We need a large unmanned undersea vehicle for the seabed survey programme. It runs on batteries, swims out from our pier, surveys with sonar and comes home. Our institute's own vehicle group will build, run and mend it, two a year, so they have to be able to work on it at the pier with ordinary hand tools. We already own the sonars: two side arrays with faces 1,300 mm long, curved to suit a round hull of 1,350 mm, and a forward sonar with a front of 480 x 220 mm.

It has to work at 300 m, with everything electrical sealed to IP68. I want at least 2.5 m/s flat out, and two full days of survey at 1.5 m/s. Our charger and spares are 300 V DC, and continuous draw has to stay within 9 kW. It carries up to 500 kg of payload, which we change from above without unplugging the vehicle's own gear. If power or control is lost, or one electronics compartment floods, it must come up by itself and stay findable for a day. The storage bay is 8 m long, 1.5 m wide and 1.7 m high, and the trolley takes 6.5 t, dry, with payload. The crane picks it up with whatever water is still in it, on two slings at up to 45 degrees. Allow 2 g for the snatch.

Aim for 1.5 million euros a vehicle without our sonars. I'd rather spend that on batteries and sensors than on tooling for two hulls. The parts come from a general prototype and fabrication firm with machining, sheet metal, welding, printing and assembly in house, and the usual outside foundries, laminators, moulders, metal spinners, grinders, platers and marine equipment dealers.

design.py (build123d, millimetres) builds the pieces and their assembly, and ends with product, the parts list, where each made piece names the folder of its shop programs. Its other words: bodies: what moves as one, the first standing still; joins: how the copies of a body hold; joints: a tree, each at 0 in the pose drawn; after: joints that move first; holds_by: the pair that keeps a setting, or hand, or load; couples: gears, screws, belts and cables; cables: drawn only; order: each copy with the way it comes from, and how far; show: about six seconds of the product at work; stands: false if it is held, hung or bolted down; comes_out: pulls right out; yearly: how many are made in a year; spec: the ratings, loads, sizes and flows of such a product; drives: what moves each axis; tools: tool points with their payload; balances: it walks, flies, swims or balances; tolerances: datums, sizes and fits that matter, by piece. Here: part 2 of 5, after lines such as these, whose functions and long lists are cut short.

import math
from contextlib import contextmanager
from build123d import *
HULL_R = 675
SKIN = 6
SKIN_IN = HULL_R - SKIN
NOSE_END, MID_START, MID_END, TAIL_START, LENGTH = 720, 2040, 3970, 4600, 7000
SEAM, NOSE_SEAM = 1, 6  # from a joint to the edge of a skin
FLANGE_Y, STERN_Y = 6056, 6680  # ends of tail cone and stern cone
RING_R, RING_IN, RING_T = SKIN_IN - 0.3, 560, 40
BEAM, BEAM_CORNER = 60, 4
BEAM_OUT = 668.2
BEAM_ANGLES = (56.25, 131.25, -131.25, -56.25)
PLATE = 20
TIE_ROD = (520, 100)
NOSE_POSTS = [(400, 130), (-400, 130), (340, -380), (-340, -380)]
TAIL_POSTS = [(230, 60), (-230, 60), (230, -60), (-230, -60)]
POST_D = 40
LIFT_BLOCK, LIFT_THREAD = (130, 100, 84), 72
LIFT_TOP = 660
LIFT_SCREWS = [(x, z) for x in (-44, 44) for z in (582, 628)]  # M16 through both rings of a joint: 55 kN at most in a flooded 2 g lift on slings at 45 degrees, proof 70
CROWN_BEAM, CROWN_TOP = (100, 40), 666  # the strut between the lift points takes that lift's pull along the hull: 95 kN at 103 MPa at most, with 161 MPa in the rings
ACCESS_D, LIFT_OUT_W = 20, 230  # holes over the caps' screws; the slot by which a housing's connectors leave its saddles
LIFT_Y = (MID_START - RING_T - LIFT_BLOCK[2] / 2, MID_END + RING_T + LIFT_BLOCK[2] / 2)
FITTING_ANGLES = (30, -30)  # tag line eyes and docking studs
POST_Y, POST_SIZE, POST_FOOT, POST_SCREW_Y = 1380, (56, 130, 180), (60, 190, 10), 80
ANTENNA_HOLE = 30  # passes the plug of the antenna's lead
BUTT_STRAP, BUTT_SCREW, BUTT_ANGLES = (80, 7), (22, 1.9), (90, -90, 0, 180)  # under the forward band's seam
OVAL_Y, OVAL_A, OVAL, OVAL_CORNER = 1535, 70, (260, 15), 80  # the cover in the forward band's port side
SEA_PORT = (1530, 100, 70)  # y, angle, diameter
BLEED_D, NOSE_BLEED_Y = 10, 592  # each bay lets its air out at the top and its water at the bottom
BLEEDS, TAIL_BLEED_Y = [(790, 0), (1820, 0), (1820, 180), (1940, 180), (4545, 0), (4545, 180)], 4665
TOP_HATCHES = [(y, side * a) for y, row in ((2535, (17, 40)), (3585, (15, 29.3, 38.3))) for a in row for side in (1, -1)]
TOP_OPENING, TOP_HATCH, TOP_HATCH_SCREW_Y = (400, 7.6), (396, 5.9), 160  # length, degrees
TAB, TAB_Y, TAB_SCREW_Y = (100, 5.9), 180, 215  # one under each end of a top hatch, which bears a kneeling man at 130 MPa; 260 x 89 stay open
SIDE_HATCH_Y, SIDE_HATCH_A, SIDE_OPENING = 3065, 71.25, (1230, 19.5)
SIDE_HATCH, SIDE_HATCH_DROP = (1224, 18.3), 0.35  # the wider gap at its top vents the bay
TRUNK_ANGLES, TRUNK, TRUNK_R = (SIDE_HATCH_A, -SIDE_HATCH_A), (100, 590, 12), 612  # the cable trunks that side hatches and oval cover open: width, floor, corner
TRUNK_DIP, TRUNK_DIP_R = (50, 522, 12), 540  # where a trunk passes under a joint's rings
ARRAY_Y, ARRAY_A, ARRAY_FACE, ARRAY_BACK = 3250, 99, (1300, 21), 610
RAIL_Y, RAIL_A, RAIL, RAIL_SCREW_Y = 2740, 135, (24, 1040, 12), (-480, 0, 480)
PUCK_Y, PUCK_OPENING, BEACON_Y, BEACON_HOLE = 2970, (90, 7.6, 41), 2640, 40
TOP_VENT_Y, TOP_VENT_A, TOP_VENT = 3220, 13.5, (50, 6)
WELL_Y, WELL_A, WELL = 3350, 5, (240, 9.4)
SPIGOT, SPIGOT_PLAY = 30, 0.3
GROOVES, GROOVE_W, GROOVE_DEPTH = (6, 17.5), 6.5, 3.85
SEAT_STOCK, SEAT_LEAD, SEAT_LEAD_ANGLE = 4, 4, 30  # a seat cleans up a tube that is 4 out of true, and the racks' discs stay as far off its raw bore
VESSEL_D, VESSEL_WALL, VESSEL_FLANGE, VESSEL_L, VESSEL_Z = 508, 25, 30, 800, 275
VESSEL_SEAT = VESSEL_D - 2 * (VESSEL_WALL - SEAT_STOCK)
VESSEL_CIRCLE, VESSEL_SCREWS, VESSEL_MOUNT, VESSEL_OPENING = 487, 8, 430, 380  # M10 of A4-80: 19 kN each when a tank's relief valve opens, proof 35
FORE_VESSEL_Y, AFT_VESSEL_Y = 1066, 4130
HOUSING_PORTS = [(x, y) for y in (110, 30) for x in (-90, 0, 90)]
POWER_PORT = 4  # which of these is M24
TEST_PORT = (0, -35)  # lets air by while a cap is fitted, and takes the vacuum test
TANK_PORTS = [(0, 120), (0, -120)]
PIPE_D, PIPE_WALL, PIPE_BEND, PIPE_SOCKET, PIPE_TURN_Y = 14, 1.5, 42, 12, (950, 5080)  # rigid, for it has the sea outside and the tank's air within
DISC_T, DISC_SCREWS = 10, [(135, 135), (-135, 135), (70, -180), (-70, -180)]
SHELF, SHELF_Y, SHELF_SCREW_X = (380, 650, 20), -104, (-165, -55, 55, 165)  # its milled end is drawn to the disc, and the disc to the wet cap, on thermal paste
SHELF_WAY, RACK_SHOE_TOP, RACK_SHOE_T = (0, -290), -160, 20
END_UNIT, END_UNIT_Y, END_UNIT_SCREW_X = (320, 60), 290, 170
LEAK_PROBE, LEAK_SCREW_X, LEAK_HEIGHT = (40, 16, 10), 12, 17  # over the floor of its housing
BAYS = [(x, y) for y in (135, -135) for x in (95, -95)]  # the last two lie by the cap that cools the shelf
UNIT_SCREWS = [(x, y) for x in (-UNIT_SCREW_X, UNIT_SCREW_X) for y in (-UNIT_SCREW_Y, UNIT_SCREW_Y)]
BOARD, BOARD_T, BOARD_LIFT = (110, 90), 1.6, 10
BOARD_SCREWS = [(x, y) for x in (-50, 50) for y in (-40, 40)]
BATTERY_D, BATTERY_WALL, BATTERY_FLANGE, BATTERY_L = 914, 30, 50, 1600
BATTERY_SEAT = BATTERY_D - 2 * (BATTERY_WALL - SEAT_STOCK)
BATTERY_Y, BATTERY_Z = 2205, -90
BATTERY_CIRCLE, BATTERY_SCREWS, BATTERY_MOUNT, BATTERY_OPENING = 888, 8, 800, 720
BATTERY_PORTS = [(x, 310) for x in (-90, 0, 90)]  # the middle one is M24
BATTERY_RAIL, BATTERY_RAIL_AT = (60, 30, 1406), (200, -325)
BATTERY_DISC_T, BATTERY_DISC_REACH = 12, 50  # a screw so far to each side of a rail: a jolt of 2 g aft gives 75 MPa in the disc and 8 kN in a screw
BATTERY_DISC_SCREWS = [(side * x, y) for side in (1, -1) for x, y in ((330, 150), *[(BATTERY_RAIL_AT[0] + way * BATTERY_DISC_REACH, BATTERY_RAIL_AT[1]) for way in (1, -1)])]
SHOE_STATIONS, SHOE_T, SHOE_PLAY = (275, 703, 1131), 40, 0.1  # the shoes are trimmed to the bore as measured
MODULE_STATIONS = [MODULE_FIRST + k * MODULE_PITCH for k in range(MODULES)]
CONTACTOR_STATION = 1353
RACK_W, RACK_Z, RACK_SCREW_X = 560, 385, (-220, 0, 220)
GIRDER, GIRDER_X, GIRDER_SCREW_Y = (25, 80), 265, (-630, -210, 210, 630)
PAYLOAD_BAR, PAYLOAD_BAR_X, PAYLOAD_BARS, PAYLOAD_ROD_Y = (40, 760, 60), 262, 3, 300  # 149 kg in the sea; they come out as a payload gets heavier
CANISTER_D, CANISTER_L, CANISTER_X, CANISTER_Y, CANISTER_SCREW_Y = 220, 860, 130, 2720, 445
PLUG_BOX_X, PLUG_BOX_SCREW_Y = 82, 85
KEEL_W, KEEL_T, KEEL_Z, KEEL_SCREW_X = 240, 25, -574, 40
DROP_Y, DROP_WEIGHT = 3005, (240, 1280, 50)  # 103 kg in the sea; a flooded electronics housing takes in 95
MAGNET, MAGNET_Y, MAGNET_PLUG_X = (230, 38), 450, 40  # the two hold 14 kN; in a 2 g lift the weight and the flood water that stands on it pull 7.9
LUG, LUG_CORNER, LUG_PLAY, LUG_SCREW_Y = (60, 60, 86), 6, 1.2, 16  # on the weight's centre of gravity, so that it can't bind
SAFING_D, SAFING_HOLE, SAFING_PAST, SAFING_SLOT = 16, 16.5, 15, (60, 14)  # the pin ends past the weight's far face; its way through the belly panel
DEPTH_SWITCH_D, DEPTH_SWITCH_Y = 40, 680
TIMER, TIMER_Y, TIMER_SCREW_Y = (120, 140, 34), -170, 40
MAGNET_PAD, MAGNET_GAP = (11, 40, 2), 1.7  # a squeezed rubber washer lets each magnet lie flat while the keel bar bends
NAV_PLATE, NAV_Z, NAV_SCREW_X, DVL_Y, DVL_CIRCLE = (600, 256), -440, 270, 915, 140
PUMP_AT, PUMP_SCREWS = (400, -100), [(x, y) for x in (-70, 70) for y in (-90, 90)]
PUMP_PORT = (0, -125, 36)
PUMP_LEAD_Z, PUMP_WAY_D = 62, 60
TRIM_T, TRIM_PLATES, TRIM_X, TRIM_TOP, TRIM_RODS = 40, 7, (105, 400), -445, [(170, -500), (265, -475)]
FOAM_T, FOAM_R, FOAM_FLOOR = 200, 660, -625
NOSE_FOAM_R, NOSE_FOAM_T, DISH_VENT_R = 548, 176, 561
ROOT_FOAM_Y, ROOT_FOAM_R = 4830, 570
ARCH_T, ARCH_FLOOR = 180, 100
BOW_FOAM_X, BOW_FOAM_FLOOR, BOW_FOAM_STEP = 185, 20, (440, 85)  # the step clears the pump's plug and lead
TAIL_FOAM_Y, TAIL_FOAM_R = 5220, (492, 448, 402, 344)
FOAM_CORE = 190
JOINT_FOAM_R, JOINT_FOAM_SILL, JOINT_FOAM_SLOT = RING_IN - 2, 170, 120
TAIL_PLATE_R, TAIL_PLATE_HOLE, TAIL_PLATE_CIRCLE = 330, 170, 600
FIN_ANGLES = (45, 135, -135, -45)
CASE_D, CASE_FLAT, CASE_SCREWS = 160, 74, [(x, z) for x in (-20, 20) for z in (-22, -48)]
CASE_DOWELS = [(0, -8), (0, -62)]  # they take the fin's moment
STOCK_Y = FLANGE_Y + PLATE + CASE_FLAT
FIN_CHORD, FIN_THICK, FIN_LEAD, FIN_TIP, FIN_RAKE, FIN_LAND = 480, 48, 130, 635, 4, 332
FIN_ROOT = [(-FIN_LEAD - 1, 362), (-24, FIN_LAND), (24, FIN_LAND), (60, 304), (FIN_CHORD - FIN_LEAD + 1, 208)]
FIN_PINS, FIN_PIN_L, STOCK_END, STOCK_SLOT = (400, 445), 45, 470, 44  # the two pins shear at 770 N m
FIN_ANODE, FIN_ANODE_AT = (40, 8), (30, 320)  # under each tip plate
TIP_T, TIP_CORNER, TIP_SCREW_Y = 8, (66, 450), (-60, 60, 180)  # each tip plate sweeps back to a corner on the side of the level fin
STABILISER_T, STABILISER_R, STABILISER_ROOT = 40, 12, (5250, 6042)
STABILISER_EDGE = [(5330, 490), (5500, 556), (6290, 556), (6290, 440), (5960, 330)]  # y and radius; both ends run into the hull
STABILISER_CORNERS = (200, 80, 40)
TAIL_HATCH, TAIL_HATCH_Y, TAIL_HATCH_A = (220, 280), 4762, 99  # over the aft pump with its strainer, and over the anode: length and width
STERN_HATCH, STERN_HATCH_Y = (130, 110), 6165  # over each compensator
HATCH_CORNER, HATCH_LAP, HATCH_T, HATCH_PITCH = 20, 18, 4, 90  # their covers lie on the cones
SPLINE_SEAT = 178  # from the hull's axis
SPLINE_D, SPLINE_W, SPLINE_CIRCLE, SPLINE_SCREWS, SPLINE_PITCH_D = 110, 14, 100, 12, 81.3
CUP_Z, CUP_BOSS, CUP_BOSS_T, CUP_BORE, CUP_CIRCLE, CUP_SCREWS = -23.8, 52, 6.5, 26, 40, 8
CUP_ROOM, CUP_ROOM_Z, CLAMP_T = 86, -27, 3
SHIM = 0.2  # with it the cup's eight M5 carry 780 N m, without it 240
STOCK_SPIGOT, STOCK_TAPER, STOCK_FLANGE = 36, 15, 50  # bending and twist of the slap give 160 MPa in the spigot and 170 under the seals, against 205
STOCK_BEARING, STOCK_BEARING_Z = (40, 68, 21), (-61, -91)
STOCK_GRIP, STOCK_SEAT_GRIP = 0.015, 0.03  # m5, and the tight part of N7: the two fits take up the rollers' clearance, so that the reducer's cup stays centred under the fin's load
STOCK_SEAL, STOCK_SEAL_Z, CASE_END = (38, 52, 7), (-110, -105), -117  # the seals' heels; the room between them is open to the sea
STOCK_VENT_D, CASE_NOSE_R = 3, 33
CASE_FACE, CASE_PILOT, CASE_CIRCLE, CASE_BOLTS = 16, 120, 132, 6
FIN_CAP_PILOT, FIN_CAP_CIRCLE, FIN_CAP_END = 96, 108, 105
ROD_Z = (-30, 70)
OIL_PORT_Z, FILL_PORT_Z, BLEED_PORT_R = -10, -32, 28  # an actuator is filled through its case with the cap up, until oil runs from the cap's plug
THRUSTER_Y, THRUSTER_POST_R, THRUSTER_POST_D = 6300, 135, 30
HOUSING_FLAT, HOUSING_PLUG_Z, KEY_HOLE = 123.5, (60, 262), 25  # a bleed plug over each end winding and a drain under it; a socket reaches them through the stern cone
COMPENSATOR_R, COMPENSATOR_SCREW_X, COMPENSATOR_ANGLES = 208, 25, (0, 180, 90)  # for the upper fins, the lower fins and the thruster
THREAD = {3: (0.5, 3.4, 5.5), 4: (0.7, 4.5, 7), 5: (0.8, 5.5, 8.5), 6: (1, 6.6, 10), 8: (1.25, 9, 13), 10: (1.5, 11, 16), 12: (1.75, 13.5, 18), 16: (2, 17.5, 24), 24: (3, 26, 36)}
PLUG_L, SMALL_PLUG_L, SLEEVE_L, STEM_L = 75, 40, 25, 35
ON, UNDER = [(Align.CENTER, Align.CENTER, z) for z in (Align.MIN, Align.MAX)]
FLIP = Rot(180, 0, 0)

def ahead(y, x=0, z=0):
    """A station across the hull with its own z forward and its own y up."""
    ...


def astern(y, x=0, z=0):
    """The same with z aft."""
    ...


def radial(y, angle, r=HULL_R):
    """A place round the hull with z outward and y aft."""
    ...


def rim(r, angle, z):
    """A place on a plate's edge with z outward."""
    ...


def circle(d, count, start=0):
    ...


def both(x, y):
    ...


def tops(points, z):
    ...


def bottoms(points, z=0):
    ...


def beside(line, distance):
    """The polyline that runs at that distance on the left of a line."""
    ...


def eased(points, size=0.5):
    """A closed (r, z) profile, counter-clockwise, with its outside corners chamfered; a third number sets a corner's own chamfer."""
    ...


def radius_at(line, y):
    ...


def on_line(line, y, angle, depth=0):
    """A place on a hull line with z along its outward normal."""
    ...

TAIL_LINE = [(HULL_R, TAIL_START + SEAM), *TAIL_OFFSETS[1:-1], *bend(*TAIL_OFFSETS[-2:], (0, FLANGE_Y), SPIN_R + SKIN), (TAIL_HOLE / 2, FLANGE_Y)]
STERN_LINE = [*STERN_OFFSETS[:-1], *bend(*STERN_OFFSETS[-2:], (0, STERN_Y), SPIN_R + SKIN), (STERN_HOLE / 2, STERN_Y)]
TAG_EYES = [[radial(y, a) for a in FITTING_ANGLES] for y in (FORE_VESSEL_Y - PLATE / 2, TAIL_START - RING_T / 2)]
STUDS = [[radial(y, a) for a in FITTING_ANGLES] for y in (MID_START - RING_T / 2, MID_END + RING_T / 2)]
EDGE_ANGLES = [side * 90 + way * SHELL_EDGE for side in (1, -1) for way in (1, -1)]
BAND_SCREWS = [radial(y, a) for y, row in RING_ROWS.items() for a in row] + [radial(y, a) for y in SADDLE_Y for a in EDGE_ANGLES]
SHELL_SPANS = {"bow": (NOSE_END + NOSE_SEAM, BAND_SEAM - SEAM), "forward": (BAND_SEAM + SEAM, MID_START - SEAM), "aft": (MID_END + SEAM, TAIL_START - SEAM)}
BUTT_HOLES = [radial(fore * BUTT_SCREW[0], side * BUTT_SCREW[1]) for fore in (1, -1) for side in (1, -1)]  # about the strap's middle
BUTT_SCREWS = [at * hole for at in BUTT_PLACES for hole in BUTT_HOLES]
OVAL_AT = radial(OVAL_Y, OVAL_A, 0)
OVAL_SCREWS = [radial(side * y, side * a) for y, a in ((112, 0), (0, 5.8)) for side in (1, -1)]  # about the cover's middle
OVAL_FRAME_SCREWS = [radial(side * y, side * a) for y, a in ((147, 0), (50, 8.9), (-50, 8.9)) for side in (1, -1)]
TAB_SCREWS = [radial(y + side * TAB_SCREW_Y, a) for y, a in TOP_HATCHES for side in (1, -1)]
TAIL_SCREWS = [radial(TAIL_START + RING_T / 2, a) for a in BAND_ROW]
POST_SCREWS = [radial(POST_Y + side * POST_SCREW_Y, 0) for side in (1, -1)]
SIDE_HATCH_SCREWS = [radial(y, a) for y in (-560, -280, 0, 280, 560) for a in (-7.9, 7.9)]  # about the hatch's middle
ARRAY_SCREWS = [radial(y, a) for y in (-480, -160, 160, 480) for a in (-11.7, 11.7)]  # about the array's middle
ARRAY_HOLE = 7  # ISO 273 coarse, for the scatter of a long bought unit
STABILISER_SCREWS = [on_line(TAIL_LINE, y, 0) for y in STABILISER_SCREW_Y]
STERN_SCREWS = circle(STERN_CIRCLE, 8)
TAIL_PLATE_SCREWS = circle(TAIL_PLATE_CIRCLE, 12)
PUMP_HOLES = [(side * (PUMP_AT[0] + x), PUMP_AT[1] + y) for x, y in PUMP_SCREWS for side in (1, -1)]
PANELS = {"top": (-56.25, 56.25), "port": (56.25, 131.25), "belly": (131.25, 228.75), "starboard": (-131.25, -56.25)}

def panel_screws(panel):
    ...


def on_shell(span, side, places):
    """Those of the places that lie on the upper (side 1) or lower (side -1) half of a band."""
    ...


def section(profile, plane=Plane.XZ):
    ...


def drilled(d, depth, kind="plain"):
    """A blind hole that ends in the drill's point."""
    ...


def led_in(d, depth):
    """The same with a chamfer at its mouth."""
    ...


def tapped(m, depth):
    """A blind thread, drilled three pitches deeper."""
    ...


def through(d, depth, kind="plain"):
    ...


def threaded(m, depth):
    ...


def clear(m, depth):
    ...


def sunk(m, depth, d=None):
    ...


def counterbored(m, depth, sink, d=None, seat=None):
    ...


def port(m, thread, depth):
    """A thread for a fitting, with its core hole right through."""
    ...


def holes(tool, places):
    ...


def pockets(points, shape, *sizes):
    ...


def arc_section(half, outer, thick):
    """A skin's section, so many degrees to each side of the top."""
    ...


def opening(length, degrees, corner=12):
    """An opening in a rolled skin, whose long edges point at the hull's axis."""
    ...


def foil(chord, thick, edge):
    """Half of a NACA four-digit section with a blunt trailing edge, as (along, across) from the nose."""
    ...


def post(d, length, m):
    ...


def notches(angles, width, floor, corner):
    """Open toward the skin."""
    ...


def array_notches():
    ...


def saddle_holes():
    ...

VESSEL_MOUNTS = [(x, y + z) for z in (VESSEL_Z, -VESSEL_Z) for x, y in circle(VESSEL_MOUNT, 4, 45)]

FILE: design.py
def make_saddle():
    """The caps of a housing and a tank bear on z = 0. The forward housing lifts out by the slot, with only the skin off."""
    centres = [(0, VESSEL_Z), (0, -VESSEL_Z)]
    with BuildPart() as plate:
        with BuildSketch():
            Circle(RING_R)
            notches(BEAM_ANGLES, BEAM + 10, BEAM_OUT - BEAM, 4)
            pockets(centres, Circle, VESSEL_OPENING / 2)
            notches(TRUNK_ANGLES, *TRUNK)
            pockets([(0, HULL_R)], Rectangle, LIFT_OUT_W, 2 * (HULL_R - VESSEL_Z))
            pockets([(x, y + z) for _, z in centres for x, y in circle(VESSEL_CIRCLE, VESSEL_SCREWS)], Circle, ACCESS_D / 2)
            pockets([(0, -615)], SlotOverall, 120, 50)  # drain
        extrude(amount=PLATE)
        saddle_holes()
        holes(clear(10, PLATE), tops(VESSEL_MOUNTS, PLATE))
        holes(tapped(12, 24), [rim(RING_R, a, PLATE / 2) for a in FITTING_ANGLES])
        holes(tapped(6, 16), [rim(RING_R, a, PLATE / 2) for a in EDGE_ANGLES])
        holes(threaded(8, PLATE), tops(PUMP_HOLES, PLATE))
        holes(threaded(12, PLATE), tops([p for rod in TRIM_RODS for p in both(*rod)], PLATE))
        holes(sunk(10, PLATE), bottoms(both(NAV_SCREW_X, NAV_Z + PLATE / 2)))
    return plate.part


GIRDER_Z = RACK_Z - GIRDER[1] / 2
GIRDER_ENDS = [p for u in (-20, 20) for p in both(GIRDER_X, GIRDER_Z + u)]
RACK_ENDS = [(x, RACK_Z + PLATE / 2) for x in RACK_SCREW_X] + both(KEEL_SCREW_X, KEEL_Z + KEEL_T / 2)


def make_battery_saddle():
    with BuildPart() as plate:
        with BuildSketch():
            Circle(FOAM_R)
            notches(BEAM_ANGLES, BEAM + 10, BEAM_OUT - BEAM, 4)
            array_notches()
            pockets([(0, BATTERY_Z)], Circle, BATTERY_OPENING / 2)
            notches(TRUNK_ANGLES, *TRUNK)
            notches([0], CROWN_BEAM[0] + 10, CROWN_TOP - CROWN_BEAM[1], 4)
            pockets([(0, 500)], SlotOverall, 440, 120)
            pockets(both(100, -595), Circle, 25)
            pockets([(x, y + BATTERY_Z) for x, y in circle(BATTERY_CIRCLE, BATTERY_SCREWS)], Circle, ACCESS_D / 2)
        extrude(amount=PLATE)
        saddle_holes()
        holes(clear(12, PLATE), tops([(x, y + BATTERY_Z) for x, y in circle(BATTERY_MOUNT, 8, 22.5)] + GIRDER_ENDS, PLATE))
        holes(clear(10, PLATE), tops(RACK_ENDS, PLATE))
        holes(tapped(10, 24), [rim(CROWN_TOP - CROWN_BEAM[1], 0, PLATE / 2)])
    return plate.part


def make_lift_block():
    """z is up. The heads of its bolts show when the skin is off."""
    wide, high, deep = LIFT_BLOCK
    with BuildPart() as block:
        Box(wide, deep, high, align=UNDER)
        CounterBoreHole(18.75, 21, LIFT_THREAD)  # M42
        holes(clear(16, deep), [ahead(-deep / 2, x, z - LIFT_TOP) for x, z in LIFT_SCREWS])
    return block.part


def end_holes(xs, length, thick, m):
    """Threads in both ends of a plate that lies along y."""
    holes(tapped(m, 2.5 * m), [end(side * length / 2, x, thick / 2) for x in xs for end, side in ((ahead, -1), (astern, 1))])


CANISTER_SCREWS = [(x, CANISTER_Y - DROP_Y + side * CANISTER_SCREW_Y) for x in (-CANISTER_X - 50, -CANISTER_X + 50, CANISTER_X - 50, CANISTER_X + 50) for side in (1, -1)]
PLUG_BOX_SCREWS = [(PLUG_BOX_X, WELL_Y - DROP_Y + side * PLUG_BOX_SCREW_Y) for side in (1, -1)]
GIRDER_SCREWS = [p for y in GIRDER_SCREW_Y for p in both(GIRDER_X, y)]
PAYLOAD_BAR_PLACES = [p for side in (1, -1) for p in both(PAYLOAD_BAR_X, side * (PAYLOAD_BAR[1] / 2 + 5))]
PAYLOAD_RODS = [(x, y + side * PAYLOAD_ROD_Y) for x, y in PAYLOAD_BAR_PLACES for side in (1, -1)]


def make_payload_rack():
    with BuildPart() as plate:
        with BuildSketch():
            Rectangle(RACK_W, BATTERY_L)
            pockets([(x, y) for x in (-CANISTER_X, CANISTER_X) for y in (-500, -100, 620)], RectangleRounded, 130, 240, 30)
        extrude(amount=PLATE)
        end_holes(RACK_SCREW_X, BATTERY_L, PLATE, 10)
        holes(threaded(10, PLATE), tops(CANISTER_SCREWS + PLUG_BOX_SCREWS, PLATE))
        holes(sunk(10, PLATE), tops(GIRDER_SCREWS, PLATE))
        holes(threaded(12, PLATE), tops(PAYLOAD_RODS, PLATE))
    return plate.part


def make_payload_ballast():
    with BuildPart() as bar:
        Box(*PAYLOAD_BAR, align=ON)
        holes(clear(12, PAYLOAD_BAR[2]), tops([(0, -PAYLOAD_ROD_Y), (0, PAYLOAD_ROD_Y)], PAYLOAD_BAR[2]))
    return bar.part


def make_rack_girder():
    wide, high = GIRDER
    with BuildPart() as bar:
        Box(wide, BATTERY_L, high)
        holes(tapped(12, 28), [end(side * BATTERY_L / 2, 0, z - GIRDER_Z) for _, z in GIRDER_ENDS[::2] for end, side in ((ahead, -1), (astern, 1))])
        holes(tapped(10, 24), tops([(0, y) for y in GIRDER_SCREW_Y], high / 2))
    return bar.part


LUG_SCREWS = [(0, -LUG_SCREW_Y), (0, LUG_SCREW_Y)]
KEEL_SCREWS = [(0, -MAGNET_Y), (0, MAGNET_Y), (0, DEPTH_SWITCH_Y), *LUG_SCREWS, *[(-MAGNET_PLUG_X, TIMER_Y + side * TIMER_SCREW_Y) for side in (1, -1)]]
SAFING_DROP = MAGNET_GAP + MAGNET[1] + DROP_WEIGHT[2] / 2  # from the keel bar down to the pin


def make_keel_bar():
    with BuildPart() as bar:
        Box(KEEL_W, BATTERY_L, KEEL_T, align=ON)
        end_holes((-KEEL_SCREW_X, KEEL_SCREW_X), BATTERY_L, KEEL_T, 10)
        holes(sunk(10, KEEL_T), tops(KEEL_SCREWS, KEEL_T))
    return bar.part


def make_safing_lug():
    """Hangs from the keel bar into the drop weight's slot."""
    with BuildPart() as lug:
        with BuildSketch():
            RectangleRounded(*LUG[:2], LUG_CORNER)
        extrude(amount=-LUG[2])
        holes(tapped(10, 18), tops(LUG_SCREWS, 0))
        holes(through(SAFING_D + 2, LUG[0]), [rim(LUG[0] / 2, 90, -SAFING_DROP)])
    return lug.part


def make_drop_weight():
    wide, long, thick = DROP_WEIGHT
    with BuildPart() as slab:
        with BuildSketch():
            RectangleRounded(wide, long, 25)
            pockets([(0, 0)], RectangleRounded, LUG[0] + 2 * LUG_PLAY, LUG[1] + 2 * LUG_PLAY, LUG_CORNER + LUG_PLAY)
        extrude(amount=thick)
        holes(led_in(SAFING_HOLE, (wide - LUG[0]) / 2 + 4), [rim(wide / 2, a, thick / 2) for a in (90, -90)])
    return slab.part


def make_trim_weight():
    """Stacks of these under the bow level the vehicle and keep it upright."""
    inner, outer = TRIM_X
    with BuildPart() as plate:
        with BuildSketch() as sketch:
            Circle(FOAM_R - 10)
            with Locations((inner, TRIM_TOP)):
                Rectangle(outer - inner, HULL_R, align=(Align.MIN, Align.MAX), mode=Mode.INTERSECT)
            fillet(sketch.vertices(), 10)
        extrude(amount=TRIM_T)
        holes(clear(12, TRIM_T), tops(TRIM_RODS, TRIM_T))
    return plate.part


NAV_Y = FORE_VESSEL_Y - PLATE - NAV_PLATE[1] / 2
DVL_SCREWS = [(x, y + DVL_Y - NAV_Y) for x, y in circle(DVL_CIRCLE, 4, 45)]


def make_navigation_plate():
    wide, long = NAV_PLATE
    with BuildPart() as plate:
        with BuildSketch():
            Polygon((-120, -long / 2), (120, -long / 2), (wide / 2, long / 2 - 60), (wide / 2, long / 2), (-wide / 2, long / 2), (-wide / 2, long / 2 - 60), align=None)
            pockets([(0, DVL_Y - NAV_Y)], Circle, 30)
            pockets(both(circle(VESSEL_MOUNT, 4, 45)[0][0], long / 2), Circle, 20)  # round the tank's screws
        extrude(amount=PLATE)
        holes(tapped(10, 25), [astern(long / 2, x, PLATE / 2) for x in (-NAV_SCREW_X, NAV_SCREW_X)])
        holes(clear(8, PLATE), tops(DVL_SCREWS, PLATE))
    return plate.part


# ======================================================================== Pressure housings and tanks

def seat_line(d, wall, seat):
    """From a tube's end inward, as (radius, depth): lead-in for the O-rings, seat, and a ramp up to the raw bore for the racks' shoes."""
    mouth, deep = seat / 2 + SEAT_LEAD * math.tan(math.radians(SEAT_LEAD_ANGLE)), SPIGOT + 2
    return [(mouth, 0), (seat / 2, SEAT_LEAD), (seat / 2, deep), (d / 2 - wall, deep + SEAT_STOCK)]


def tube(d, wall, seat, length, screw_circle, screws):
    line = seat_line(d, wall, seat)
    with BuildPart() as shell:
        revolve(section([(d / 2, 0), (d / 2, length), *[(r, length - z) for r, z in line], *line[::-1]]), Axis.Z)
        holes(tapped(10, 25), tops(circle(screw_circle, screws), length) + bottoms(circle(screw_circle, screws)))
    return shell.part


def groove_root(seat):
    return seat - SPIGOT_PLAY - 2 * GROOVE_DEPTH


def cap(d, seat, flange, screw_circle, screws, ports, power=None):
    """The flange seats on z = 0; the spigot, with two O-ring grooves, hangs below. The rings are stretched 2% into them."""
    r, root = (seat - SPIGOT_PLAY) / 2, groove_root(seat) / 2
    grooves = [p for z in GROOVES[::-1] for p in ((r, -z - GROOVE_W), (root, -z - GROOVE_W), (root, -z), (r, -z))]
    with BuildPart() as lid:
        revolve(section(eased([(0, -SPIGOT), (r, -SPIGOT, 1), *grooves, (r, 0), (d / 2, 0), (d / 2, flange), (0, flange)], 0)), Axis.Z)
        holes(counterbored(10, flange, 12), tops(circle(screw_circle, screws), flange))
        holes(port(16, 24, flange + SPIGOT), tops([p for p in ports if p != power], flange))
        if power:
            holes(port(24, 30, flange + SPIGOT), tops([power], flange))
    return lid.part


def make_vessel_tube():
    return tube(VESSEL_D, VESSEL_WALL, VESSEL_SEAT, VESSEL_L - 2 * VESSEL_FLANGE, VESSEL_CIRCLE, VESSEL_SCREWS)


def vessel_cap(ports, rack_screws, power=None):
    with BuildPart() as lid:
        add(cap(VESSEL_D, VESSEL_SEAT, VESSEL_FLANGE, VESSEL_CIRCLE, VESSEL_SCREWS, ports, power))
        holes(tapped(10, 23), tops(circle(VESSEL_MOUNT, 4, 45), VESSEL_FLANGE))
        if rack_screws:
            holes(tapped(8, 18), bottoms(rack_screws, -SPIGOT))
    return lid.part


def make_housing_cap():
    return vessel_cap([*HOUSING_PORTS, TEST_PORT], DISC_SCREWS, HOUSING_PORTS[POWER_PORT])


def make_tank_cap():
    return vessel_cap(TANK_PORTS, [])


def make_battery_tube():
    return tube(BATTERY_D, BATTERY_WALL, BATTERY_SEAT, BATTERY_L - 2 * BATTERY_FLANGE, BATTERY_CIRCLE, BATTERY_SCREWS)


def make_battery_cap():
    with BuildPart() as lid:
        add(cap(BATTERY_D, BATTERY_SEAT, BATTERY_FLANGE, BATTERY_CIRCLE, BATTERY_SCREWS, BATTERY_PORTS, BATTERY_PORTS[1]))
        holes(tapped(12, 28), tops(circle(BATTERY_MOUNT, 8, 22.5), BATTERY_FLANGE))
        holes(tapped(10, 22), bottoms(BATTERY_DISC_SCREWS, -SPIGOT))
    return lid.part


def pipe_corners(k):
    """From the port of the forward (k = 0) or aft pump to the lower port of its tank."""
    way, (x, z) = (-1, 1)[k], PUMP_AT
    pump, tank = ((FORE_VESSEL_Y - PLATE, FORE_VESSEL_Y), (TAIL_START + RING_T, AFT_VESSEL_Y + VESSEL_L))[k]
    high, low = z + PUMP_PORT[1], TANK_PORTS[1][1] - VESSEL_Z
    return [(x, pump + way * (PUMP_PORT[2] - PIPE_SOCKET), high), (x, PIPE_TURN_Y[k], high), (0, PIPE_TURN_Y[k], low), (0, tank + way * (STEM_L - PIPE_SOCKET), low)]


def pipe(k):
    with BuildLine() as line:
        FilletPolyline(*pipe_corners(k), radius=PIPE_BEND)
    with BuildPart() as run:
        with BuildSketch(Plane(pipe_corners(k)[0], z_dir=(0, 1, 0))):
            Circle(PIPE_D / 2)
            Circle(PIPE_D / 2 - PIPE_WALL, mode=Mode.SUBTRACT)
        sweep(path=line.wire())
    return run.part


def make_forward_ballast_pipe():
    return pipe(0)


def make_aft_ballast_pipe():
    return pipe(1)


VESSEL_BORE_R, BATTERY_BORE_R = VESSEL_D / 2 - VESSEL_WALL, BATTERY_D / 2 - BATTERY_WALL
SHELF_SCREWS = [(x, SHELF_Y) for x in SHELF_SCREW_X]
END_UNIT_SCREWS = both(END_UNIT_SCREW_X, 0)


def make_rack_disc():
    """z = 0 faces the cap."""
    with BuildPart() as disc:
        with BuildSketch():
            Circle(VESSEL_BORE_R - SEAT_STOCK)
            pockets([(0, 50)], RectangleRounded, 230, 210, 30)
        extrude(amount=DISC_T)
        holes(clear(8, DISC_T), tops(DISC_SCREWS, DISC_T))
        holes(sunk(8, DISC_T), bottoms(SHELF_SCREWS))
        holes(threaded(5, DISC_T), [Pos(LEAK_SCREW_X, LEAK_HEIGHT - VESSEL_BORE_R, DISC_T)])
    return disc.part


def shoe(bore_r, top, thick):
    """A segment that rides on a tube's floor; a leak runs through its notch."""
    with BuildPart() as segment:
        with BuildSketch() as sketch:
            Circle(bore_r - SHOE_PLAY)
            with Locations((0, top)):
                Rectangle(2 * bore_r, 2 * bore_r, align=(Align.CENTER, Align.MIN), mode=Mode.SUBTRACT)
            fillet(sketch.vertices().group_by(Axis.Y)[-1], 3)
            pockets([(0, -bore_r)], Circle, 12)
        extrude(amount=thick)
    return segment.part


def make_rack_shoe():
    with BuildPart() as segment:
        add(shoe(VESSEL_BORE_R, RACK_SHOE_TOP, RACK_SHOE_T))
        holes(threaded(8, RACK_SHOE_T), bottoms(DISC_SCREWS[2:]))
    return segment.part


def make_battery_shoe():
    x, top = BATTERY_RAIL_AT[0], BATTERY_RAIL_AT[1] - BATTERY_RAIL[1] / 2
    with BuildPart() as segment:
        add(shoe(BATTERY_BORE_R, top, SHOE_T))
        holes(tapped(10, 22), [Pos(u, 0) * rim(top, 0, SHOE_T / 2) for u in (-x, x)])
    return segment.part


def make_rack_shelf():
    wide, long, thick = SHELF
    with BuildPart() as shelf:
        with BuildSketch():
            Rectangle(wide, long)
            pockets([SHELF_WAY], Circle, 12)
        extrude(amount=thick)
        end_holes(SHELF_SCREW_X, long, thick, 8)
        holes(tapped(5, 13), tops([(x + u, y + v) for x, y in BAYS for u, v in UNIT_SCREWS] + both(END_UNIT_SCREW_X, END_UNIT_Y), thick))
        holes(tapped(3, 10), tops([(BAYS[0][0] + u, BAYS[0][1] + v) for u, v in BOARD_SCREWS], thick))
    return shelf.part


def make_watchdog_board():
    with BuildPart() as board:
        with BuildSketch():
            Rectangle(*BOARD)
            pockets(BOARD_SCREWS, Circle, 1.6)
        extrude(amount=BOARD_T)
    return board.part


RAIL_END_SCREWS = [(x + u, BATTERY_RAIL_AT[1]) for x in (-BATTERY_RAIL_AT[0], BATTERY_RAIL_AT[0]) for u in (-15, 15)]


def make_battery_disc():
    with BuildPart() as disc:
        with BuildSketch():
            Circle(BATTERY_BORE_R - SEAT_STOCK)
            pockets([(0, BATTERY_PORTS[0][1])], SlotOverall, 320, 110)
            pockets([(0, -30)], Circle, 230)
        extrude(amount=BATTERY_DISC_T)
        holes(clear(10, BATTERY_DISC_T), tops(BATTERY_DISC_SCREWS, BATTERY_DISC_T))
        holes(sunk(10, BATTERY_DISC_T), bottoms(RAIL_END_SCREWS))
        holes(threaded(5, BATTERY_DISC_T), [Pos(LEAK_SCREW_X, LEAK_HEIGHT - BATTERY_BORE_R, BATTERY_DISC_T)])
    return disc.part


def make_battery_rail():
    wide, high, length = BATTERY_RAIL
    with BuildPart() as bar:
        Box(wide, high, length, align=ON)
        holes(tapped(10, 26), tops(both(15, 0), length) + bottoms(both(15, 0)))
        holes(sunk(10, high), [rim(high / 2, 180, z) for z in (*MODULE_STATIONS, CONTACTOR_STATION)] + [rim(high / 2, 0, z) for z in SHOE_STATIONS])
    return bar.part


# ======================================================================== Buoyancy

def foam_half(gap):
    """Starts the outline of a port-side block."""
    Circle(FOAM_R)
    with Locations((gap, 0)):
        Rectangle(2 * HULL_R, 2 * HULL_R, align=(Align.MAX, Align.CENTER), mode=Mode.SUBTRACT)
    notches(BEAM_ANGLES, BEAM + 30, BEAM_OUT - BEAM - 3, 12)


def band_foam(forward):
    with BuildPart() as block:
        with BuildSketch():
            foam_half(10)
            pockets([(0, VESSEL_Z), (0, -VESSEL_Z)], Circle, VESSEL_D / 2 + 2)
            if forward:
                pockets([(0, HULL_R)], Rectangle, VESSEL_D + 4, 2 * (HULL_R - VESSEL_Z))
                notches((SIDE_HATCH_A, SEA_PORT[1]), *TRUNK)
        extrude(amount=FOAM_T)
        holes(through(16, FOAM_T), tops([TIE_ROD], FOAM_T))
    return block.part


def make_band_foam():
    return band_foam(False)


def make_forward_foam():
    return band_foam(True)


def make_bow_foam():
    """High in the bow, beside the forward housing's plugs; with the steel in the keel it keeps the laden vehicle upright."""
    with BuildPart() as block:
        with BuildSketch():
            foam_half(BOW_FOAM_X)
            notches(TRUNK_ANGLES, *TRUNK)
            pockets([(0, BOW_FOAM_FLOOR - HULL_R)], Rectangle, 2 * HULL_R, 2 * HULL_R)
            pockets([(0, 0)], RectangleRounded, 2 * BOW_FOAM_STEP[0], 2 * BOW_FOAM_STEP[1], 20)
        extrude(amount=FOAM_T)
        holes(through(16, FOAM_T), tops([TIE_ROD], FOAM_T))
    return block.part


def make_crown_foam():
    """Bonded to the forward housing, and lifts out with it; the antenna's lead lies in its groove."""
    with BuildPart() as block:
        with BuildSketch():
            Circle(FOAM_R)
            with Locations((0, VESSEL_Z + 100)):
                Rectangle(VESSEL_D, HULL_R, align=(Align.CENTER, Align.MIN), mode=Mode.INTERSECT)
            pockets([(0, VESSEL_Z)], Circle, VESSEL_D / 2 + 0.05)
            pockets([(0, FOAM_R)], SlotOverall, 130, 30, 90)
        extrude(amount=FOAM_T)
    return block.part


def make_midbody_foam():
    with BuildPart() as block:
        with BuildSketch():
            foam_half(DROP_WEIGHT[0] / 2 + 15)
            array_notches()
            notches(TRUNK_ANGLES, *TRUNK)
            pockets([(0, BATTERY_Z)], Circle, BATTERY_D / 2 + 2)
            pockets([(0, HULL_R - 200)], Rectangle, RACK_W + 10, 500)
            pockets([(0, FOAM_FLOOR - 50)], Rectangle, HULL_R, 100)
        extrude(amount=FOAM_T)
        holes(through(16, FOAM_T), tops([TIE_ROD], FOAM_T))
    return block.part


def make_joint_foam():
    """Lies in the bores of a joint's two rings and floats the rated payload. Plugs and fittings are reached down its slot."""
    with BuildPart() as block:
        with BuildSketch():
            Circle(JOINT_FOAM_R)
            notches(TRUNK_ANGLES, *TRUNK_DIP)
            pockets([(0, HULL_R)], RectangleRounded, LIFT_OUT_W, 2 * (HULL_R - JOINT_FOAM_SILL), 20)
            pockets([(0, 0)], RectangleRounded, JOINT_FOAM_SLOT, 2 * (JOINT_FOAM_SILL + 30), 20)
            pockets([(0, TANK_PORTS[1][1] - VESSEL_Z)], Circle, 30)
        extrude(amount=FOAM_T)
        holes(through(16, FOAM_T), tops(both(*TIE_ROD), FOAM_T))
        holes(through(ACCESS_D, FOAM_T), tops(VESSEL_MOUNTS, FOAM_T))
    return block.part


def foam_disc(r, thick, posts):
    with BuildPart() as block:
        with BuildSketch():
            Circle(r)
            pockets([(0, 0)], Circle, FOAM_CORE / 2)
            pockets(posts, Circle, POST_D / 2 + 0.5)
        extrude(amount=thick)
    return block.part


def make_nose_foam():
    return foam_disc(NOSE_FOAM_R, NOSE_FOAM_T, NOSE_POSTS)


def make_root_foam():
    """Round the aft vessels; the aft pump's lead and pipe pass through it."""
    with BuildPart() as block:
        with BuildSketch():
            Circle(ROOT_FOAM_R)
            pockets([(0, VESSEL_Z), (0, -VESSEL_Z)], Circle, VESSEL_D / 2 + 2)
            pockets(TAIL_POSTS, Circle, POST_D / 2 + 0.5)
            pockets([(-PUMP_AT[0], z) for z in (PUMP_LEAD_Z, PUMP_AT[1] + PUMP_PORT[1])], Circle, PUMP_WAY_D / 2)
        extrude(amount=FOAM_T)
    return block.part

def make_arch_foam():
    """Bonded to the root foam, over the control housing; it leaves pump, anode and the joint's bolts free."""
    with BuildPart() as block:
        with BuildSketch():
            Circle(ROOT_FOAM_R)
            pockets([(0, VESSEL_Z)], Circle, VESSEL_D / 2 + 2)
            pockets([(0, ARCH_FLOOR - HULL_R)], Rectangle, 2 * HULL_R, 2 * HULL_R)
        extrude(amount=ARCH_T)
    return block.part


def make_first_tail_foam():
    return foam_disc(TAIL_FOAM_R[0], FOAM_T, TAIL_POSTS)


def make_second_tail_foam():
    return foam_disc(TAIL_FOAM_R[1], FOAM_T, TAIL_POSTS)


def make_third_tail_foam():
    return foam_disc(TAIL_FOAM_R[2], FOAM_T, TAIL_POSTS)


def make_fourth_tail_foam():
    return foam_disc(TAIL_FOAM_R[3], FOAM_T, TAIL_POSTS)


# ======================================================================== Skins

def half_shell(span, side):
    """The bands come in two halves, which the screws draw down on the frame."""
    first, last = SHELL_SPANS[span]

    def own(places):
        return on_shell(span, side, places)

    with BuildPart() as shell:
        extrude(radial((first + last) / 2, 90 - 90 * side, 0) * arc_section(90 - math.degrees(SEAM / HULL_R), HULL_R, SKIN), (last - first) / 2, both=True)
        for tool, places in ((sunk(6, SKIN), BAND_SCREWS + BUTT_SCREWS), (clear(12, SKIN), TAG_EYES[0] + TAG_EYES[1]), (clear(10, SKIN), STUDS[0] + STUDS[1]),
                             (through(84, 10), [radial(y, 0) for y in LIFT_Y]), (through(BLEED_D, SKIN), [radial(*place) for place in BLEEDS])):
            if own(places):
                holes(tool, own(places))
    return shell.part


def make_upper_bow_shell():
    return half_shell("bow", 1)


def make_lower_bow_shell():
    """With it off, trim plates, strainer and anode are at hand."""
    with BuildPart() as shell:
        add(half_shell("bow", -1))
        holes(opening(210, 18, 40), [radial(DVL_Y, 180, 0)])
    return shell.part


def make_upper_forward_shell():
    with BuildPart() as shell:
        add(half_shell("forward", 1))
        holes(opening(*OVAL, OVAL_CORNER), [OVAL_AT])
        holes(through(ANTENNA_HOLE, 10), [radial(POST_Y, 0)])
        holes(threaded(6, SKIN), POST_SCREWS)
        holes(sunk(6, SKIN), [OVAL_AT * at for at in OVAL_FRAME_SCREWS])
    return shell.part


def make_lower_forward_shell():
    y, angle, d = SEA_PORT
    with BuildPart() as shell:
        add(half_shell("forward", -1))
        holes(through(d, 10), [radial(y, angle), radial(y, -angle)])
    return shell.part


def make_upper_aft_shell():
    return half_shell("aft", 1)


def make_lower_aft_shell():
    with BuildPart() as shell:
        add(half_shell("aft", -1))
        holes(opening(160, 10, 40), [radial(AFT_VESSEL_Y - 60, 180, 0)])  # flood hole
    return shell.part


def panel(name):
    first, last = PANELS[name]
    half = (last - first) / 2 - math.degrees(SEAM / HULL_R)
    with BuildPart() as skin:
        extrude(radial((MID_START + MID_END) / 2, (first + last) / 2, 0) * arc_section(half, HULL_R, SKIN), (MID_END - MID_START) / 2 - SEAM, both=True)
        holes(sunk(6, SKIN), panel_screws(name))
    return skin.part


def make_top_panel():
    with BuildPart() as skin:
        add(panel("top"))
        holes(opening(*TOP_OPENING, 6), [radial(y, a, 0) for y, a in TOP_HATCHES])
        holes(opening(*WELL, 50), [radial(WELL_Y, WELL_A, 0)])
        holes(opening(*TOP_VENT), [radial(TOP_VENT_Y, TOP_VENT_A, 0)])
        holes(opening(*PUCK_OPENING), [radial(PUCK_Y, 0, 0)])
        holes(through(BEACON_HOLE, 10), [radial(BEACON_Y, 0)])
        holes(sunk(6, SKIN), TAB_SCREWS)
    return skin.part


def make_port_panel():
    array = radial(ARRAY_Y, ARRAY_A, 0)
    with BuildPart() as skin:
        add(panel("port"))
        holes(opening(*SIDE_OPENING), [radial(SIDE_HATCH_Y, SIDE_HATCH_A, 0)])
        holes(opening(ARRAY_FACE[0] + 4, ARRAY_FACE[1] + 0.35), [array])
        holes(sunk(6, SKIN, ARRAY_HOLE), [array * at for at in ARRAY_SCREWS])
    return skin.part


def make_starboard_panel():
    with BuildPart() as skin:
        mirror(make_port_panel(), Plane.YZ)
    return skin.part


def make_belly_panel():
    with BuildPart() as skin:
        add(panel("belly"))
        holes(opening(DROP_WEIGHT[1] + 16, 22, 30), [radial(DROP_Y, 180, 0)])
        holes(opening(*SAFING_SLOT), [radial(DROP_Y, 164, 0)])
        holes(threaded(6, SKIN), [radial(RAIL_Y + y, a) for y in RAIL_SCREW_Y for a in (RAIL_A, -RAIL_A)])
    return skin.part


def rolled_plate(length, degrees, outer, corner):
    """A rolled plate with round corners, about the hull's axis."""
    with BuildPart() as plate:
        extrude(arc_section(degrees, outer, SKIN), length, both=True)
        add(opening(length, degrees, corner), mode=Mode.INTERSECT)
    return plate.part


def make_top_hatch():
    """The inner four are hand holes to the payload bay; the slits beside all ten let the midbody's air out."""
    with BuildPart() as hatch:
        add(rolled_plate(*TOP_HATCH, HULL_R, 5))
        holes(sunk(6, SKIN), [radial(side * TOP_HATCH_SCREW_Y, 0) for side in (1, -1)])
    return hatch.part


def make_hatch_tab():  # stays on the panel when its hatch is off
    with BuildPart() as tab:
        add(rolled_plate(*TAB, SKIN_IN - 0.05, 5))
        holes(threaded(6, 2 * SKIN), [radial(y - TAB_Y, 0) for y in (TOP_HATCH_SCREW_Y, TAB_SCREW_Y)])
    return tab.part


def make_butt_strap():
    with BuildPart() as strap:
        add(rolled_plate(*BUTT_STRAP, SKIN_IN - 0.05, 5))
        holes(threaded(6, 2 * SKIN), BUTT_HOLES)
    return strap.part


def make_oval_cover():
    long, wide = OVAL
    with BuildPart() as cover:
        add(rolled_plate(long - 4, wide - 0.35, HULL_R, OVAL_CORNER - 2))
        holes(sunk(6, SKIN), OVAL_SCREWS)
    return cover.part


def make_oval_frame():
    long, wide = OVAL
    with BuildPart() as frame:
        add(rolled_plate(long + 64, wide + 5.5, SKIN_IN - 0.05, OVAL_CORNER + 20))
        add(opening(long - 80, wide - 7, OVAL_CORNER / 2), mode=Mode.SUBTRACT)
        holes(threaded(6, 2 * SKIN), OVAL_SCREWS + OVAL_FRAME_SCREWS)
    return frame.part


def make_side_hatch():
    with BuildPart() as hatch:
        add(rolled_plate(*SIDE_HATCH, HULL_R, 10))
        holes(sunk(6, SKIN), SIDE_HATCH_SCREWS)
    return hatch.part


def make_hatch_frame():
    long, wide = SIDE_OPENING
    with BuildPart() as frame:
        add(rolled_plate(long + 50, wide + 4, SKIN_IN - 0.05, 12))
        add(opening(long - 50, wide - 6), mode=Mode.SUBTRACT)
        holes(threaded(6, 2 * SKIN), SIDE_HATCH_SCREWS)
    return frame.part


def make_bilge_rail():
    with BuildPart() as rail:
        with BuildSketch():
            SlotOverall(RAIL[1], RAIL[0], rotation=90)
        extrude(amount=RAIL[2])
        holes(sunk(6, RAIL[2]), tops([(0, y) for y in RAIL_SCREW_Y], RAIL[2]))
    return rail.part


def make_stub_post():
    """The antenna's radome; z = 0 is the top of the hull."""
    wide, long, high = POST_SIZE
    with BuildPart() as radome:
        with BuildSketch(Plane.XY.offset(-2)):
            SlotOverall(long, wide, rotation=90)
        extrude(amount=high + 2)
        fillet(radome.edges().group_by(Axis.Z)[-1], 8)
        with BuildSketch(Plane.XY.offset(-2)):
            SlotOverall(POST_FOOT[1], POST_FOOT[0], rotation=90)
        extrude(amount=POST_FOOT[2] + 2)
        with BuildSketch(Plane.XY.offset(-2)):
            SlotOverall(long - 16, wide - 16, rotation=90)
        extrude(amount=high - 8, mode=Mode.SUBTRACT)
        with Locations(ahead(0, 0, -HULL_R)):
            Cylinder(HULL_R + 0.05, 2 * POST_FOOT[1], rotation=(0, 0, 0), mode=Mode.SUBTRACT)
        holes(clear(6, POST_FOOT[2]), tops([(0, POST_SCREW_Y), (0, -POST_SCREW_Y)], POST_FOOT[2]))
    return radome.part


def make_docking_stud():
    with BuildPart() as stud:
        revolve(section(eased([(5.5, 0, 0), (32, 0), (32, 10), (24, 18), (24, 30), (32, 34), (32, 42, 2), (9, 42), (9, 30), (5.5, 30, 0)])), Axis.Z)
    return stud.part


# ======================================================================== Tail


def hatchway(size, lap=0):
    """Straight out from the hull's axis."""
    long, wide = size
    with BuildPart() as way:
        with BuildSketch():
            RectangleRounded(wide + 2 * lap, long + 2 * lap, HATCH_CORNER + lap)
        extrude(amount=HULL_R + 20)
    return way.part


def hatch_screws(line, size, middle):
    """A row on each side of a hatchway at the top of a cone."""
    rows = size[0] // HATCH_PITCH + 1
    stations = [middle + HATCH_PITCH * (k - (rows - 1) / 2) for k in range(rows)]
    return [on_line(line, y, side * math.degrees(math.asin((size[1] + HATCH_LAP) / 2 / radius_at(line, y)))) for y in stations for side in (1, -1)]


TAIL_HATCH_SCREWS, STERN_HATCH_SCREWS = hatch_screws(TAIL_LINE, TAIL_HATCH, TAIL_HATCH_Y), hatch_screws(STERN_LINE, STERN_HATCH, STERN_HATCH_Y)
TAIL_HATCH_TURNS, STERN_HATCH_TURNS = [[Rot(0, a, 0) for a in angles] for angles in ((TAIL_HATCH_A, -TAIL_HATCH_A), COMPENSATOR_ANGLES)]


def cone_hatch(line, size, middle, places):
    with BuildPart() as cover:
        revolve(section(beside(line, -0.1) + beside(line, -HATCH_T)[::-1], Plane.XY), Axis.Y)
        with Locations((0, middle, 0)):
            add(hatchway(size, HATCH_LAP), mode=Mode.INTERSECT)
        holes(clear(5, HATCH_T), [at * Pos(0, 0, HATCH_T) for at in places])
    return cover.part


def make_tail_hatch():
    return cone_hatch([p for p in TAIL_LINE if p[1] <= TAIL_HATCH_Y + TAIL_HATCH[0]], TAIL_HATCH, TAIL_HATCH_Y, TAIL_HATCH_SCREWS)


def make_stern_hatch():
    return cone_hatch(STERN_LINE[:2], STERN_HATCH, STERN_HATCH_Y, STERN_HATCH_SCREWS)


def make_tail_cone():
    with BuildPart() as cone:
        revolve(section(TAIL_LINE + beside(TAIL_LINE, SKIN)[::-1], Plane.XY), Axis.Y)
        holes(hatchway(TAIL_HATCH), [turn * Pos(0, TAIL_HATCH_Y) for turn in TAIL_HATCH_TURNS])
        holes(threaded(5, SKIN), [turn * at for turn in TAIL_HATCH_TURNS for at in TAIL_HATCH_SCREWS])
        holes(sunk(6, SKIN), TAIL_SCREWS)
        holes(threaded(6, SKIN), [astern(FLANGE_Y, *p) for p in TAIL_PLATE_SCREWS])
        holes(clear(8, SKIN), [Rot(0, a, 0) * at for at in STABILISER_SCREWS for a in (90, -90)])
        holes(through(25, SKIN), [on_line(TAIL_LINE, y, a) for y in (4950, 5050, 5150) for a in (0, 172, 180, 188)])  # vent and drain
        holes(through(BLEED_D, SKIN), [on_line(TAIL_LINE, TAIL_BLEED_Y, a) for a in (0, 180)])
    return cone.part


def stock_slot():
    with BuildPart() as slot:
        with BuildSketch():
            with Locations((0, -50)):
                SlotCenterToCenter(100, STOCK_SLOT, rotation=90)
        extrude(amount=45, both=True)
    return slot.part


def make_stern_cone():
    slot = stock_slot()
    with BuildPart() as cone:
        revolve(section(STERN_LINE + beside(STERN_LINE, SKIN)[::-1], Plane.XY), Axis.Y)
        holes(slot, [radial(STOCK_Y, a, FIN_LAND) for a in FIN_ANGLES])
        holes(hatchway(STERN_HATCH), [turn * Pos(0, STERN_HATCH_Y) for turn in STERN_HATCH_TURNS])
        holes(threaded(5, SKIN), [turn * at for turn in STERN_HATCH_TURNS for at in STERN_HATCH_SCREWS])
        holes(sunk(6, SKIN), [astern(STERN_Y, *p) for p in STERN_SCREWS])
        holes(through(KEY_HOLE, SKIN), [on_line(STERN_LINE, THRUSTER_Y + z, a) for z in HOUSING_PLUG_Z for a in (0, 180)])
    return cone.part


def make_tail_post():
    return post(POST_D, FLANGE_Y - TAIL_START - RING_T, 12)


THRUSTER_POSTS = circle(2 * THRUSTER_POST_R, 4)
COMPENSATOR_SCREWS = [tuple((Rot(0, 0, a) * Pos(*p)).position)[:2] for a in COMPENSATOR_ANGLES for p in both(COMPENSATOR_SCREW_X, COMPENSATOR_R)]
ACTUATOR_SCREWS, ACTUATOR_DOWELS = [[tuple((Rot(0, 0, a) * Pos(x, SPLINE_SEAT - z)).position)[:2] for a in FIN_ANGLES for x, z in points] for points in (CASE_SCREWS, CASE_DOWELS)]


def make_tail_plate():
    with BuildPart() as plate:
        Cylinder(TAIL_PLATE_R, PLATE, align=ON)
        Hole(TAIL_PLATE_HOLE / 2)
        holes(clear(6, PLATE), tops(TAIL_PLATE_SCREWS, PLATE))
        holes(clear(8, PLATE), tops(ACTUATOR_SCREWS + COMPENSATOR_SCREWS, PLATE))
        holes(through(12, PLATE, "ream"), tops(ACTUATOR_DOWELS, PLATE))
        holes(clear(10, PLATE), tops(THRUSTER_POSTS, PLATE))
        holes(sunk(12, PLATE), tops(TAIL_POSTS, PLATE))
    return plate.part


def make_thruster_post():
    return post(THRUSTER_POST_D, THRUSTER_Y - FLANGE_Y - PLATE, 10)


def stabiliser_edge():
    with BuildLine() as edge:
        Polyline(*STABILISER_EDGE)
        for corner, radius in zip(STABILISER_EDGE[1:], STABILISER_CORNERS):
            fillet(edge.vertices().sort_by_distance((*corner, 0))[0], radius)
    return edge.wire()


def make_stabiliser():
    """Drawn upright on the tail cone; its tip reaches on over the stern cone."""
    first, last = STABILISER_ROOT
    root = [(y, radius_at(TAIL_LINE, y) + 0.05) for y in (first, *[y for _, y in TAIL_LINE if first < y < last], last)]
    edge = stabiliser_edge()
    with BuildPart() as plate:
        with BuildSketch(Plane.YZ):
            make_face([*edge.edges(), Edge.make_line(edge @ 0, edge @ 1)])
        extrude(amount=STABILISER_T / 2, both=True)
        buried = (Vector(0, *STABILISER_EDGE[0]) + Vector(0, *STABILISER_EDGE[-1])) / 2
        fillet([e for e in plate.edges().filter_by(Plane.YZ) if (e.center() - buried).length > STABILISER_T], STABILISER_R)
        extrude(section([(first, 0), (last, 0), *root[::-1]], Plane.YZ), STABILISER_T, both=True, mode=Mode.SUBTRACT)
        holes(tapped(8, 28), [at * FLIP for at in STABILISER_SCREWS])
    return plate.part


TIP_AT = Pos(0, 0, FIN_TIP) * Rot(-FIN_RAKE, 0, 0)


def make_fin():
    """z is the distance from the hull's axis, along the stock; y runs aft."""
    half = [(across, along - FIN_LEAD) for along, across in foil(FIN_CHORD, FIN_THICK, 3)]
    with BuildPart() as fin:
        with BuildSketch(Plane.XY.offset(HULL_R)):
            with BuildLine():
                skin = Spline(*half[:0:-1], *[(-x, y) for x, y in half])
                Line(skin @ 0, skin @ 1)
            make_face()
        extrude(amount=HULL_R - FIN_ROOT[-1][1] + 1, dir=(0, 0, -1))
        split(bisect_by=Plane(TIP_AT), keep=Keep.BOTTOM)
        with BuildSketch(Plane.YZ) as root:
            Polygon((FIN_ROOT[0][0], 0), (FIN_ROOT[-1][0], 0), *FIN_ROOT[::-1], align=None)
            fillet(root.vertices().sort_by_distance((*FIN_ROOT[2], 0))[0], 14)
        extrude(amount=FIN_THICK, both=True, mode=Mode.SUBTRACT)
        holes(drilled(STOCK_SPIGOT, STOCK_END - FIN_LAND + 3, "ream"), [Pos(0, 0, FIN_LAND) * FLIP])
        holes(through(8, FIN_THICK + 2), [rim(FIN_THICK / 2 + 1, 90, z) for z in FIN_PINS])
        holes(tapped(6, 16), [TIP_AT * Pos(0, y) for y in TIP_SCREW_Y])
    return fin.part


def make_tip_plate():
    """It covers the fin's tip, and lies either way up."""
    nose, tail, half = -FIN_LEAD - 3, FIN_CHORD - FIN_LEAD + 4, FIN_THICK / 2 + 1
    with BuildPart() as plate:
        with BuildSketch() as sketch:
            with BuildLine():
                ThreePointArc((-half / 2, nose), (-half, 20), (-4, tail))
                Polyline((-4, tail), TIP_CORNER, (half, -FIN_LEAD / 2), (half / 2, nose), (-half / 2, nose))
            make_face()
            fillet(sketch.vertices(), 6)
        extrude(amount=TIP_T)
        holes(clear(6, TIP_T), tops([(0, y) for y in TIP_SCREW_Y], TIP_T))
        holes(threaded(6, TIP_T), bottoms([FIN_ANODE_AT]))
    return plate.part


# ======================================================================== Fin actuator

def groove(r, depth, first, last):
    """Profile points of a groove that the outline passes from first to last; a negative depth goes into a bore's wall."""
    return [(r, first, 0), (r - depth, first), (r - depth, last), (r, last, 0)]


CASE_PORTS = [astern(CASE_FLAT, 0, z) for z in (OIL_PORT_Z, FILL_PORT_Z)]
CASE_BOLT_PLACES, FIN_CAP_SCREWS = [circle(d, CASE_BOLTS, 30) for d in (CASE_CIRCLE, FIN_CAP_CIRCLE)]


def make_gear_case():
    """The inner seal holds the oil's 0.5 bar over the sea; the outer one keeps sand off it."""
    seat, seal, inner = (STOCK_BEARING[1] - STOCK_SEAT_GRIP) / 2, STOCK_SEAL[1] / 2, STOCK_BEARING_Z[0] + STOCK_BEARING[2]
    (sea, oil), outer = STOCK_SEAL_Z, STOCK_BEARING_Z[1]
    outside = [(seal, CASE_END, 1), (CASE_NOSE_R, CASE_END, 1), (CASE_NOSE_R, -103), (48, -97), (CASE_D / 2, -72), (CASE_D / 2, CASE_FACE, 1)]
    inside = [(CASE_PILOT / 2, CASE_FACE, 1), (CASE_PILOT / 2, 4), (SPLINE_D / 2, 4), (SPLINE_D / 2, 0), (CUP_ROOM / 2, 0), (CUP_ROOM / 2, CUP_ROOM_Z), (seat, CUP_ROOM_Z, 1),
              *groove(seat, -1.5 - STOCK_SEAT_GRIP / 2, inner + 2.65, inner), (seat, outer), (seat - 3, outer), (seat - 3, outer - 5), (seal, outer - 5, 1), (seal, oil), (seal - 3, oil), (seal - 3, sea), (seal, sea)]
    with BuildPart() as case:
        revolve(section(eased(outside + inside)), Axis.Z)
        with Locations((0, -CASE_FLAT - 10, 0), (0, CASE_FLAT + 10, 0)):
            Box(CASE_D, 20, 200, mode=Mode.SUBTRACT)
        holes(through(STOCK_VENT_D, CASE_NOSE_R - seal + 3), [rim(CASE_NOSE_R, a, (sea + oil) / 2) for a in (90, -90)])
        holes(drilled(12, 18, "ream"), [ahead(-CASE_FLAT, x, z) for x, z in CASE_DOWELS])
        holes(tapped(5, 12), tops(circle(SPLINE_CIRCLE, SPLINE_SCREWS, 15), 0))
        holes(tapped(5, 18), tops(CASE_BOLT_PLACES, CASE_FACE))
        holes(tapped(8, 18), [ahead(-CASE_FLAT, x, z) for x, z in CASE_SCREWS])
        holes(port(10, 12, CASE_FLAT - seat + 2), CASE_PORTS)
    return case.part


def make_fin_stock():
    """The seals' track is thinner than the bearings' seat, and the taper to the spigot leads them on."""
    r, inner, outer = (STOCK_BEARING[0] + STOCK_GRIP) / 2, STOCK_BEARING_Z[0] + STOCK_BEARING[2], STOCK_BEARING_Z[1]
    land, end, face, top = SPLINE_SEAT - FIN_LAND, SPLINE_SEAT - STOCK_END, CUP_Z - SHIM, CUP_Z + CUP_BOSS_T - 0.5
    spigot, track = STOCK_SPIGOT / 2 - 0.01, STOCK_SEAL[0] / 2
    profile = [(0, end), (spigot, end, 1), (spigot, land), (track, land + STOCK_TAPER), (track, outer - 7), (r, outer - 4.5), *groove(r, 1.26, outer - 1.85, outer), (r, inner), (r + 3, inner), (r + 3, inner + 2),
               (STOCK_FLANGE / 2, inner + 2), (STOCK_FLANGE / 2, face), (CUP_BORE / 2 - 0.01, face), (CUP_BORE / 2 - 0.01, top), (0, top)]
    with BuildPart() as stock:
        revolve(section(eased(profile)), Axis.Z)
        holes(tapped(5, 12), tops(circle(CUP_CIRCLE, CUP_SCREWS), face))
        holes(led_in(3.05, top - ROD_Z[0] + 1), [Pos(0, 0, top)])
        holes(through(8, STOCK_SPIGOT + 1), [rim(spigot + 0.5, 90, SPLINE_SEAT - z) for z in FIN_PINS])
    return stock.part


def make_bearing_spacer():
    seat, length = STOCK_BEARING[1] / 2, STOCK_BEARING_Z[0] - STOCK_BEARING_Z[1] - STOCK_BEARING[2] - 0.1
    with BuildPart() as sleeve:
        revolve(section(eased([(seat - 3.5, 0), (seat - 0.1, 0), (seat - 0.1, length), (seat - 3.5, length)])), Axis.Z)
    return sleeve.part


def make_clamp_ring():
    with BuildPart() as washer:
        with BuildSketch():
            Circle(CUP_BOSS / 2 + 0.5)
            pockets([(0, 0)], Circle, 8)
            pockets(circle(CUP_CIRCLE, CUP_SCREWS), Circle, THREAD[5][1] / 2)
        extrude(amount=CLAMP_T)
    return washer.part


def case_spigot(d, first, last):
    """The outside of a pilot with its groove for an O-ring of 2."""
    r = d / 2 - 0.025
    return [(r, first), *groove(r, 1.55, first + 4, first + 6.8), (r, last)]
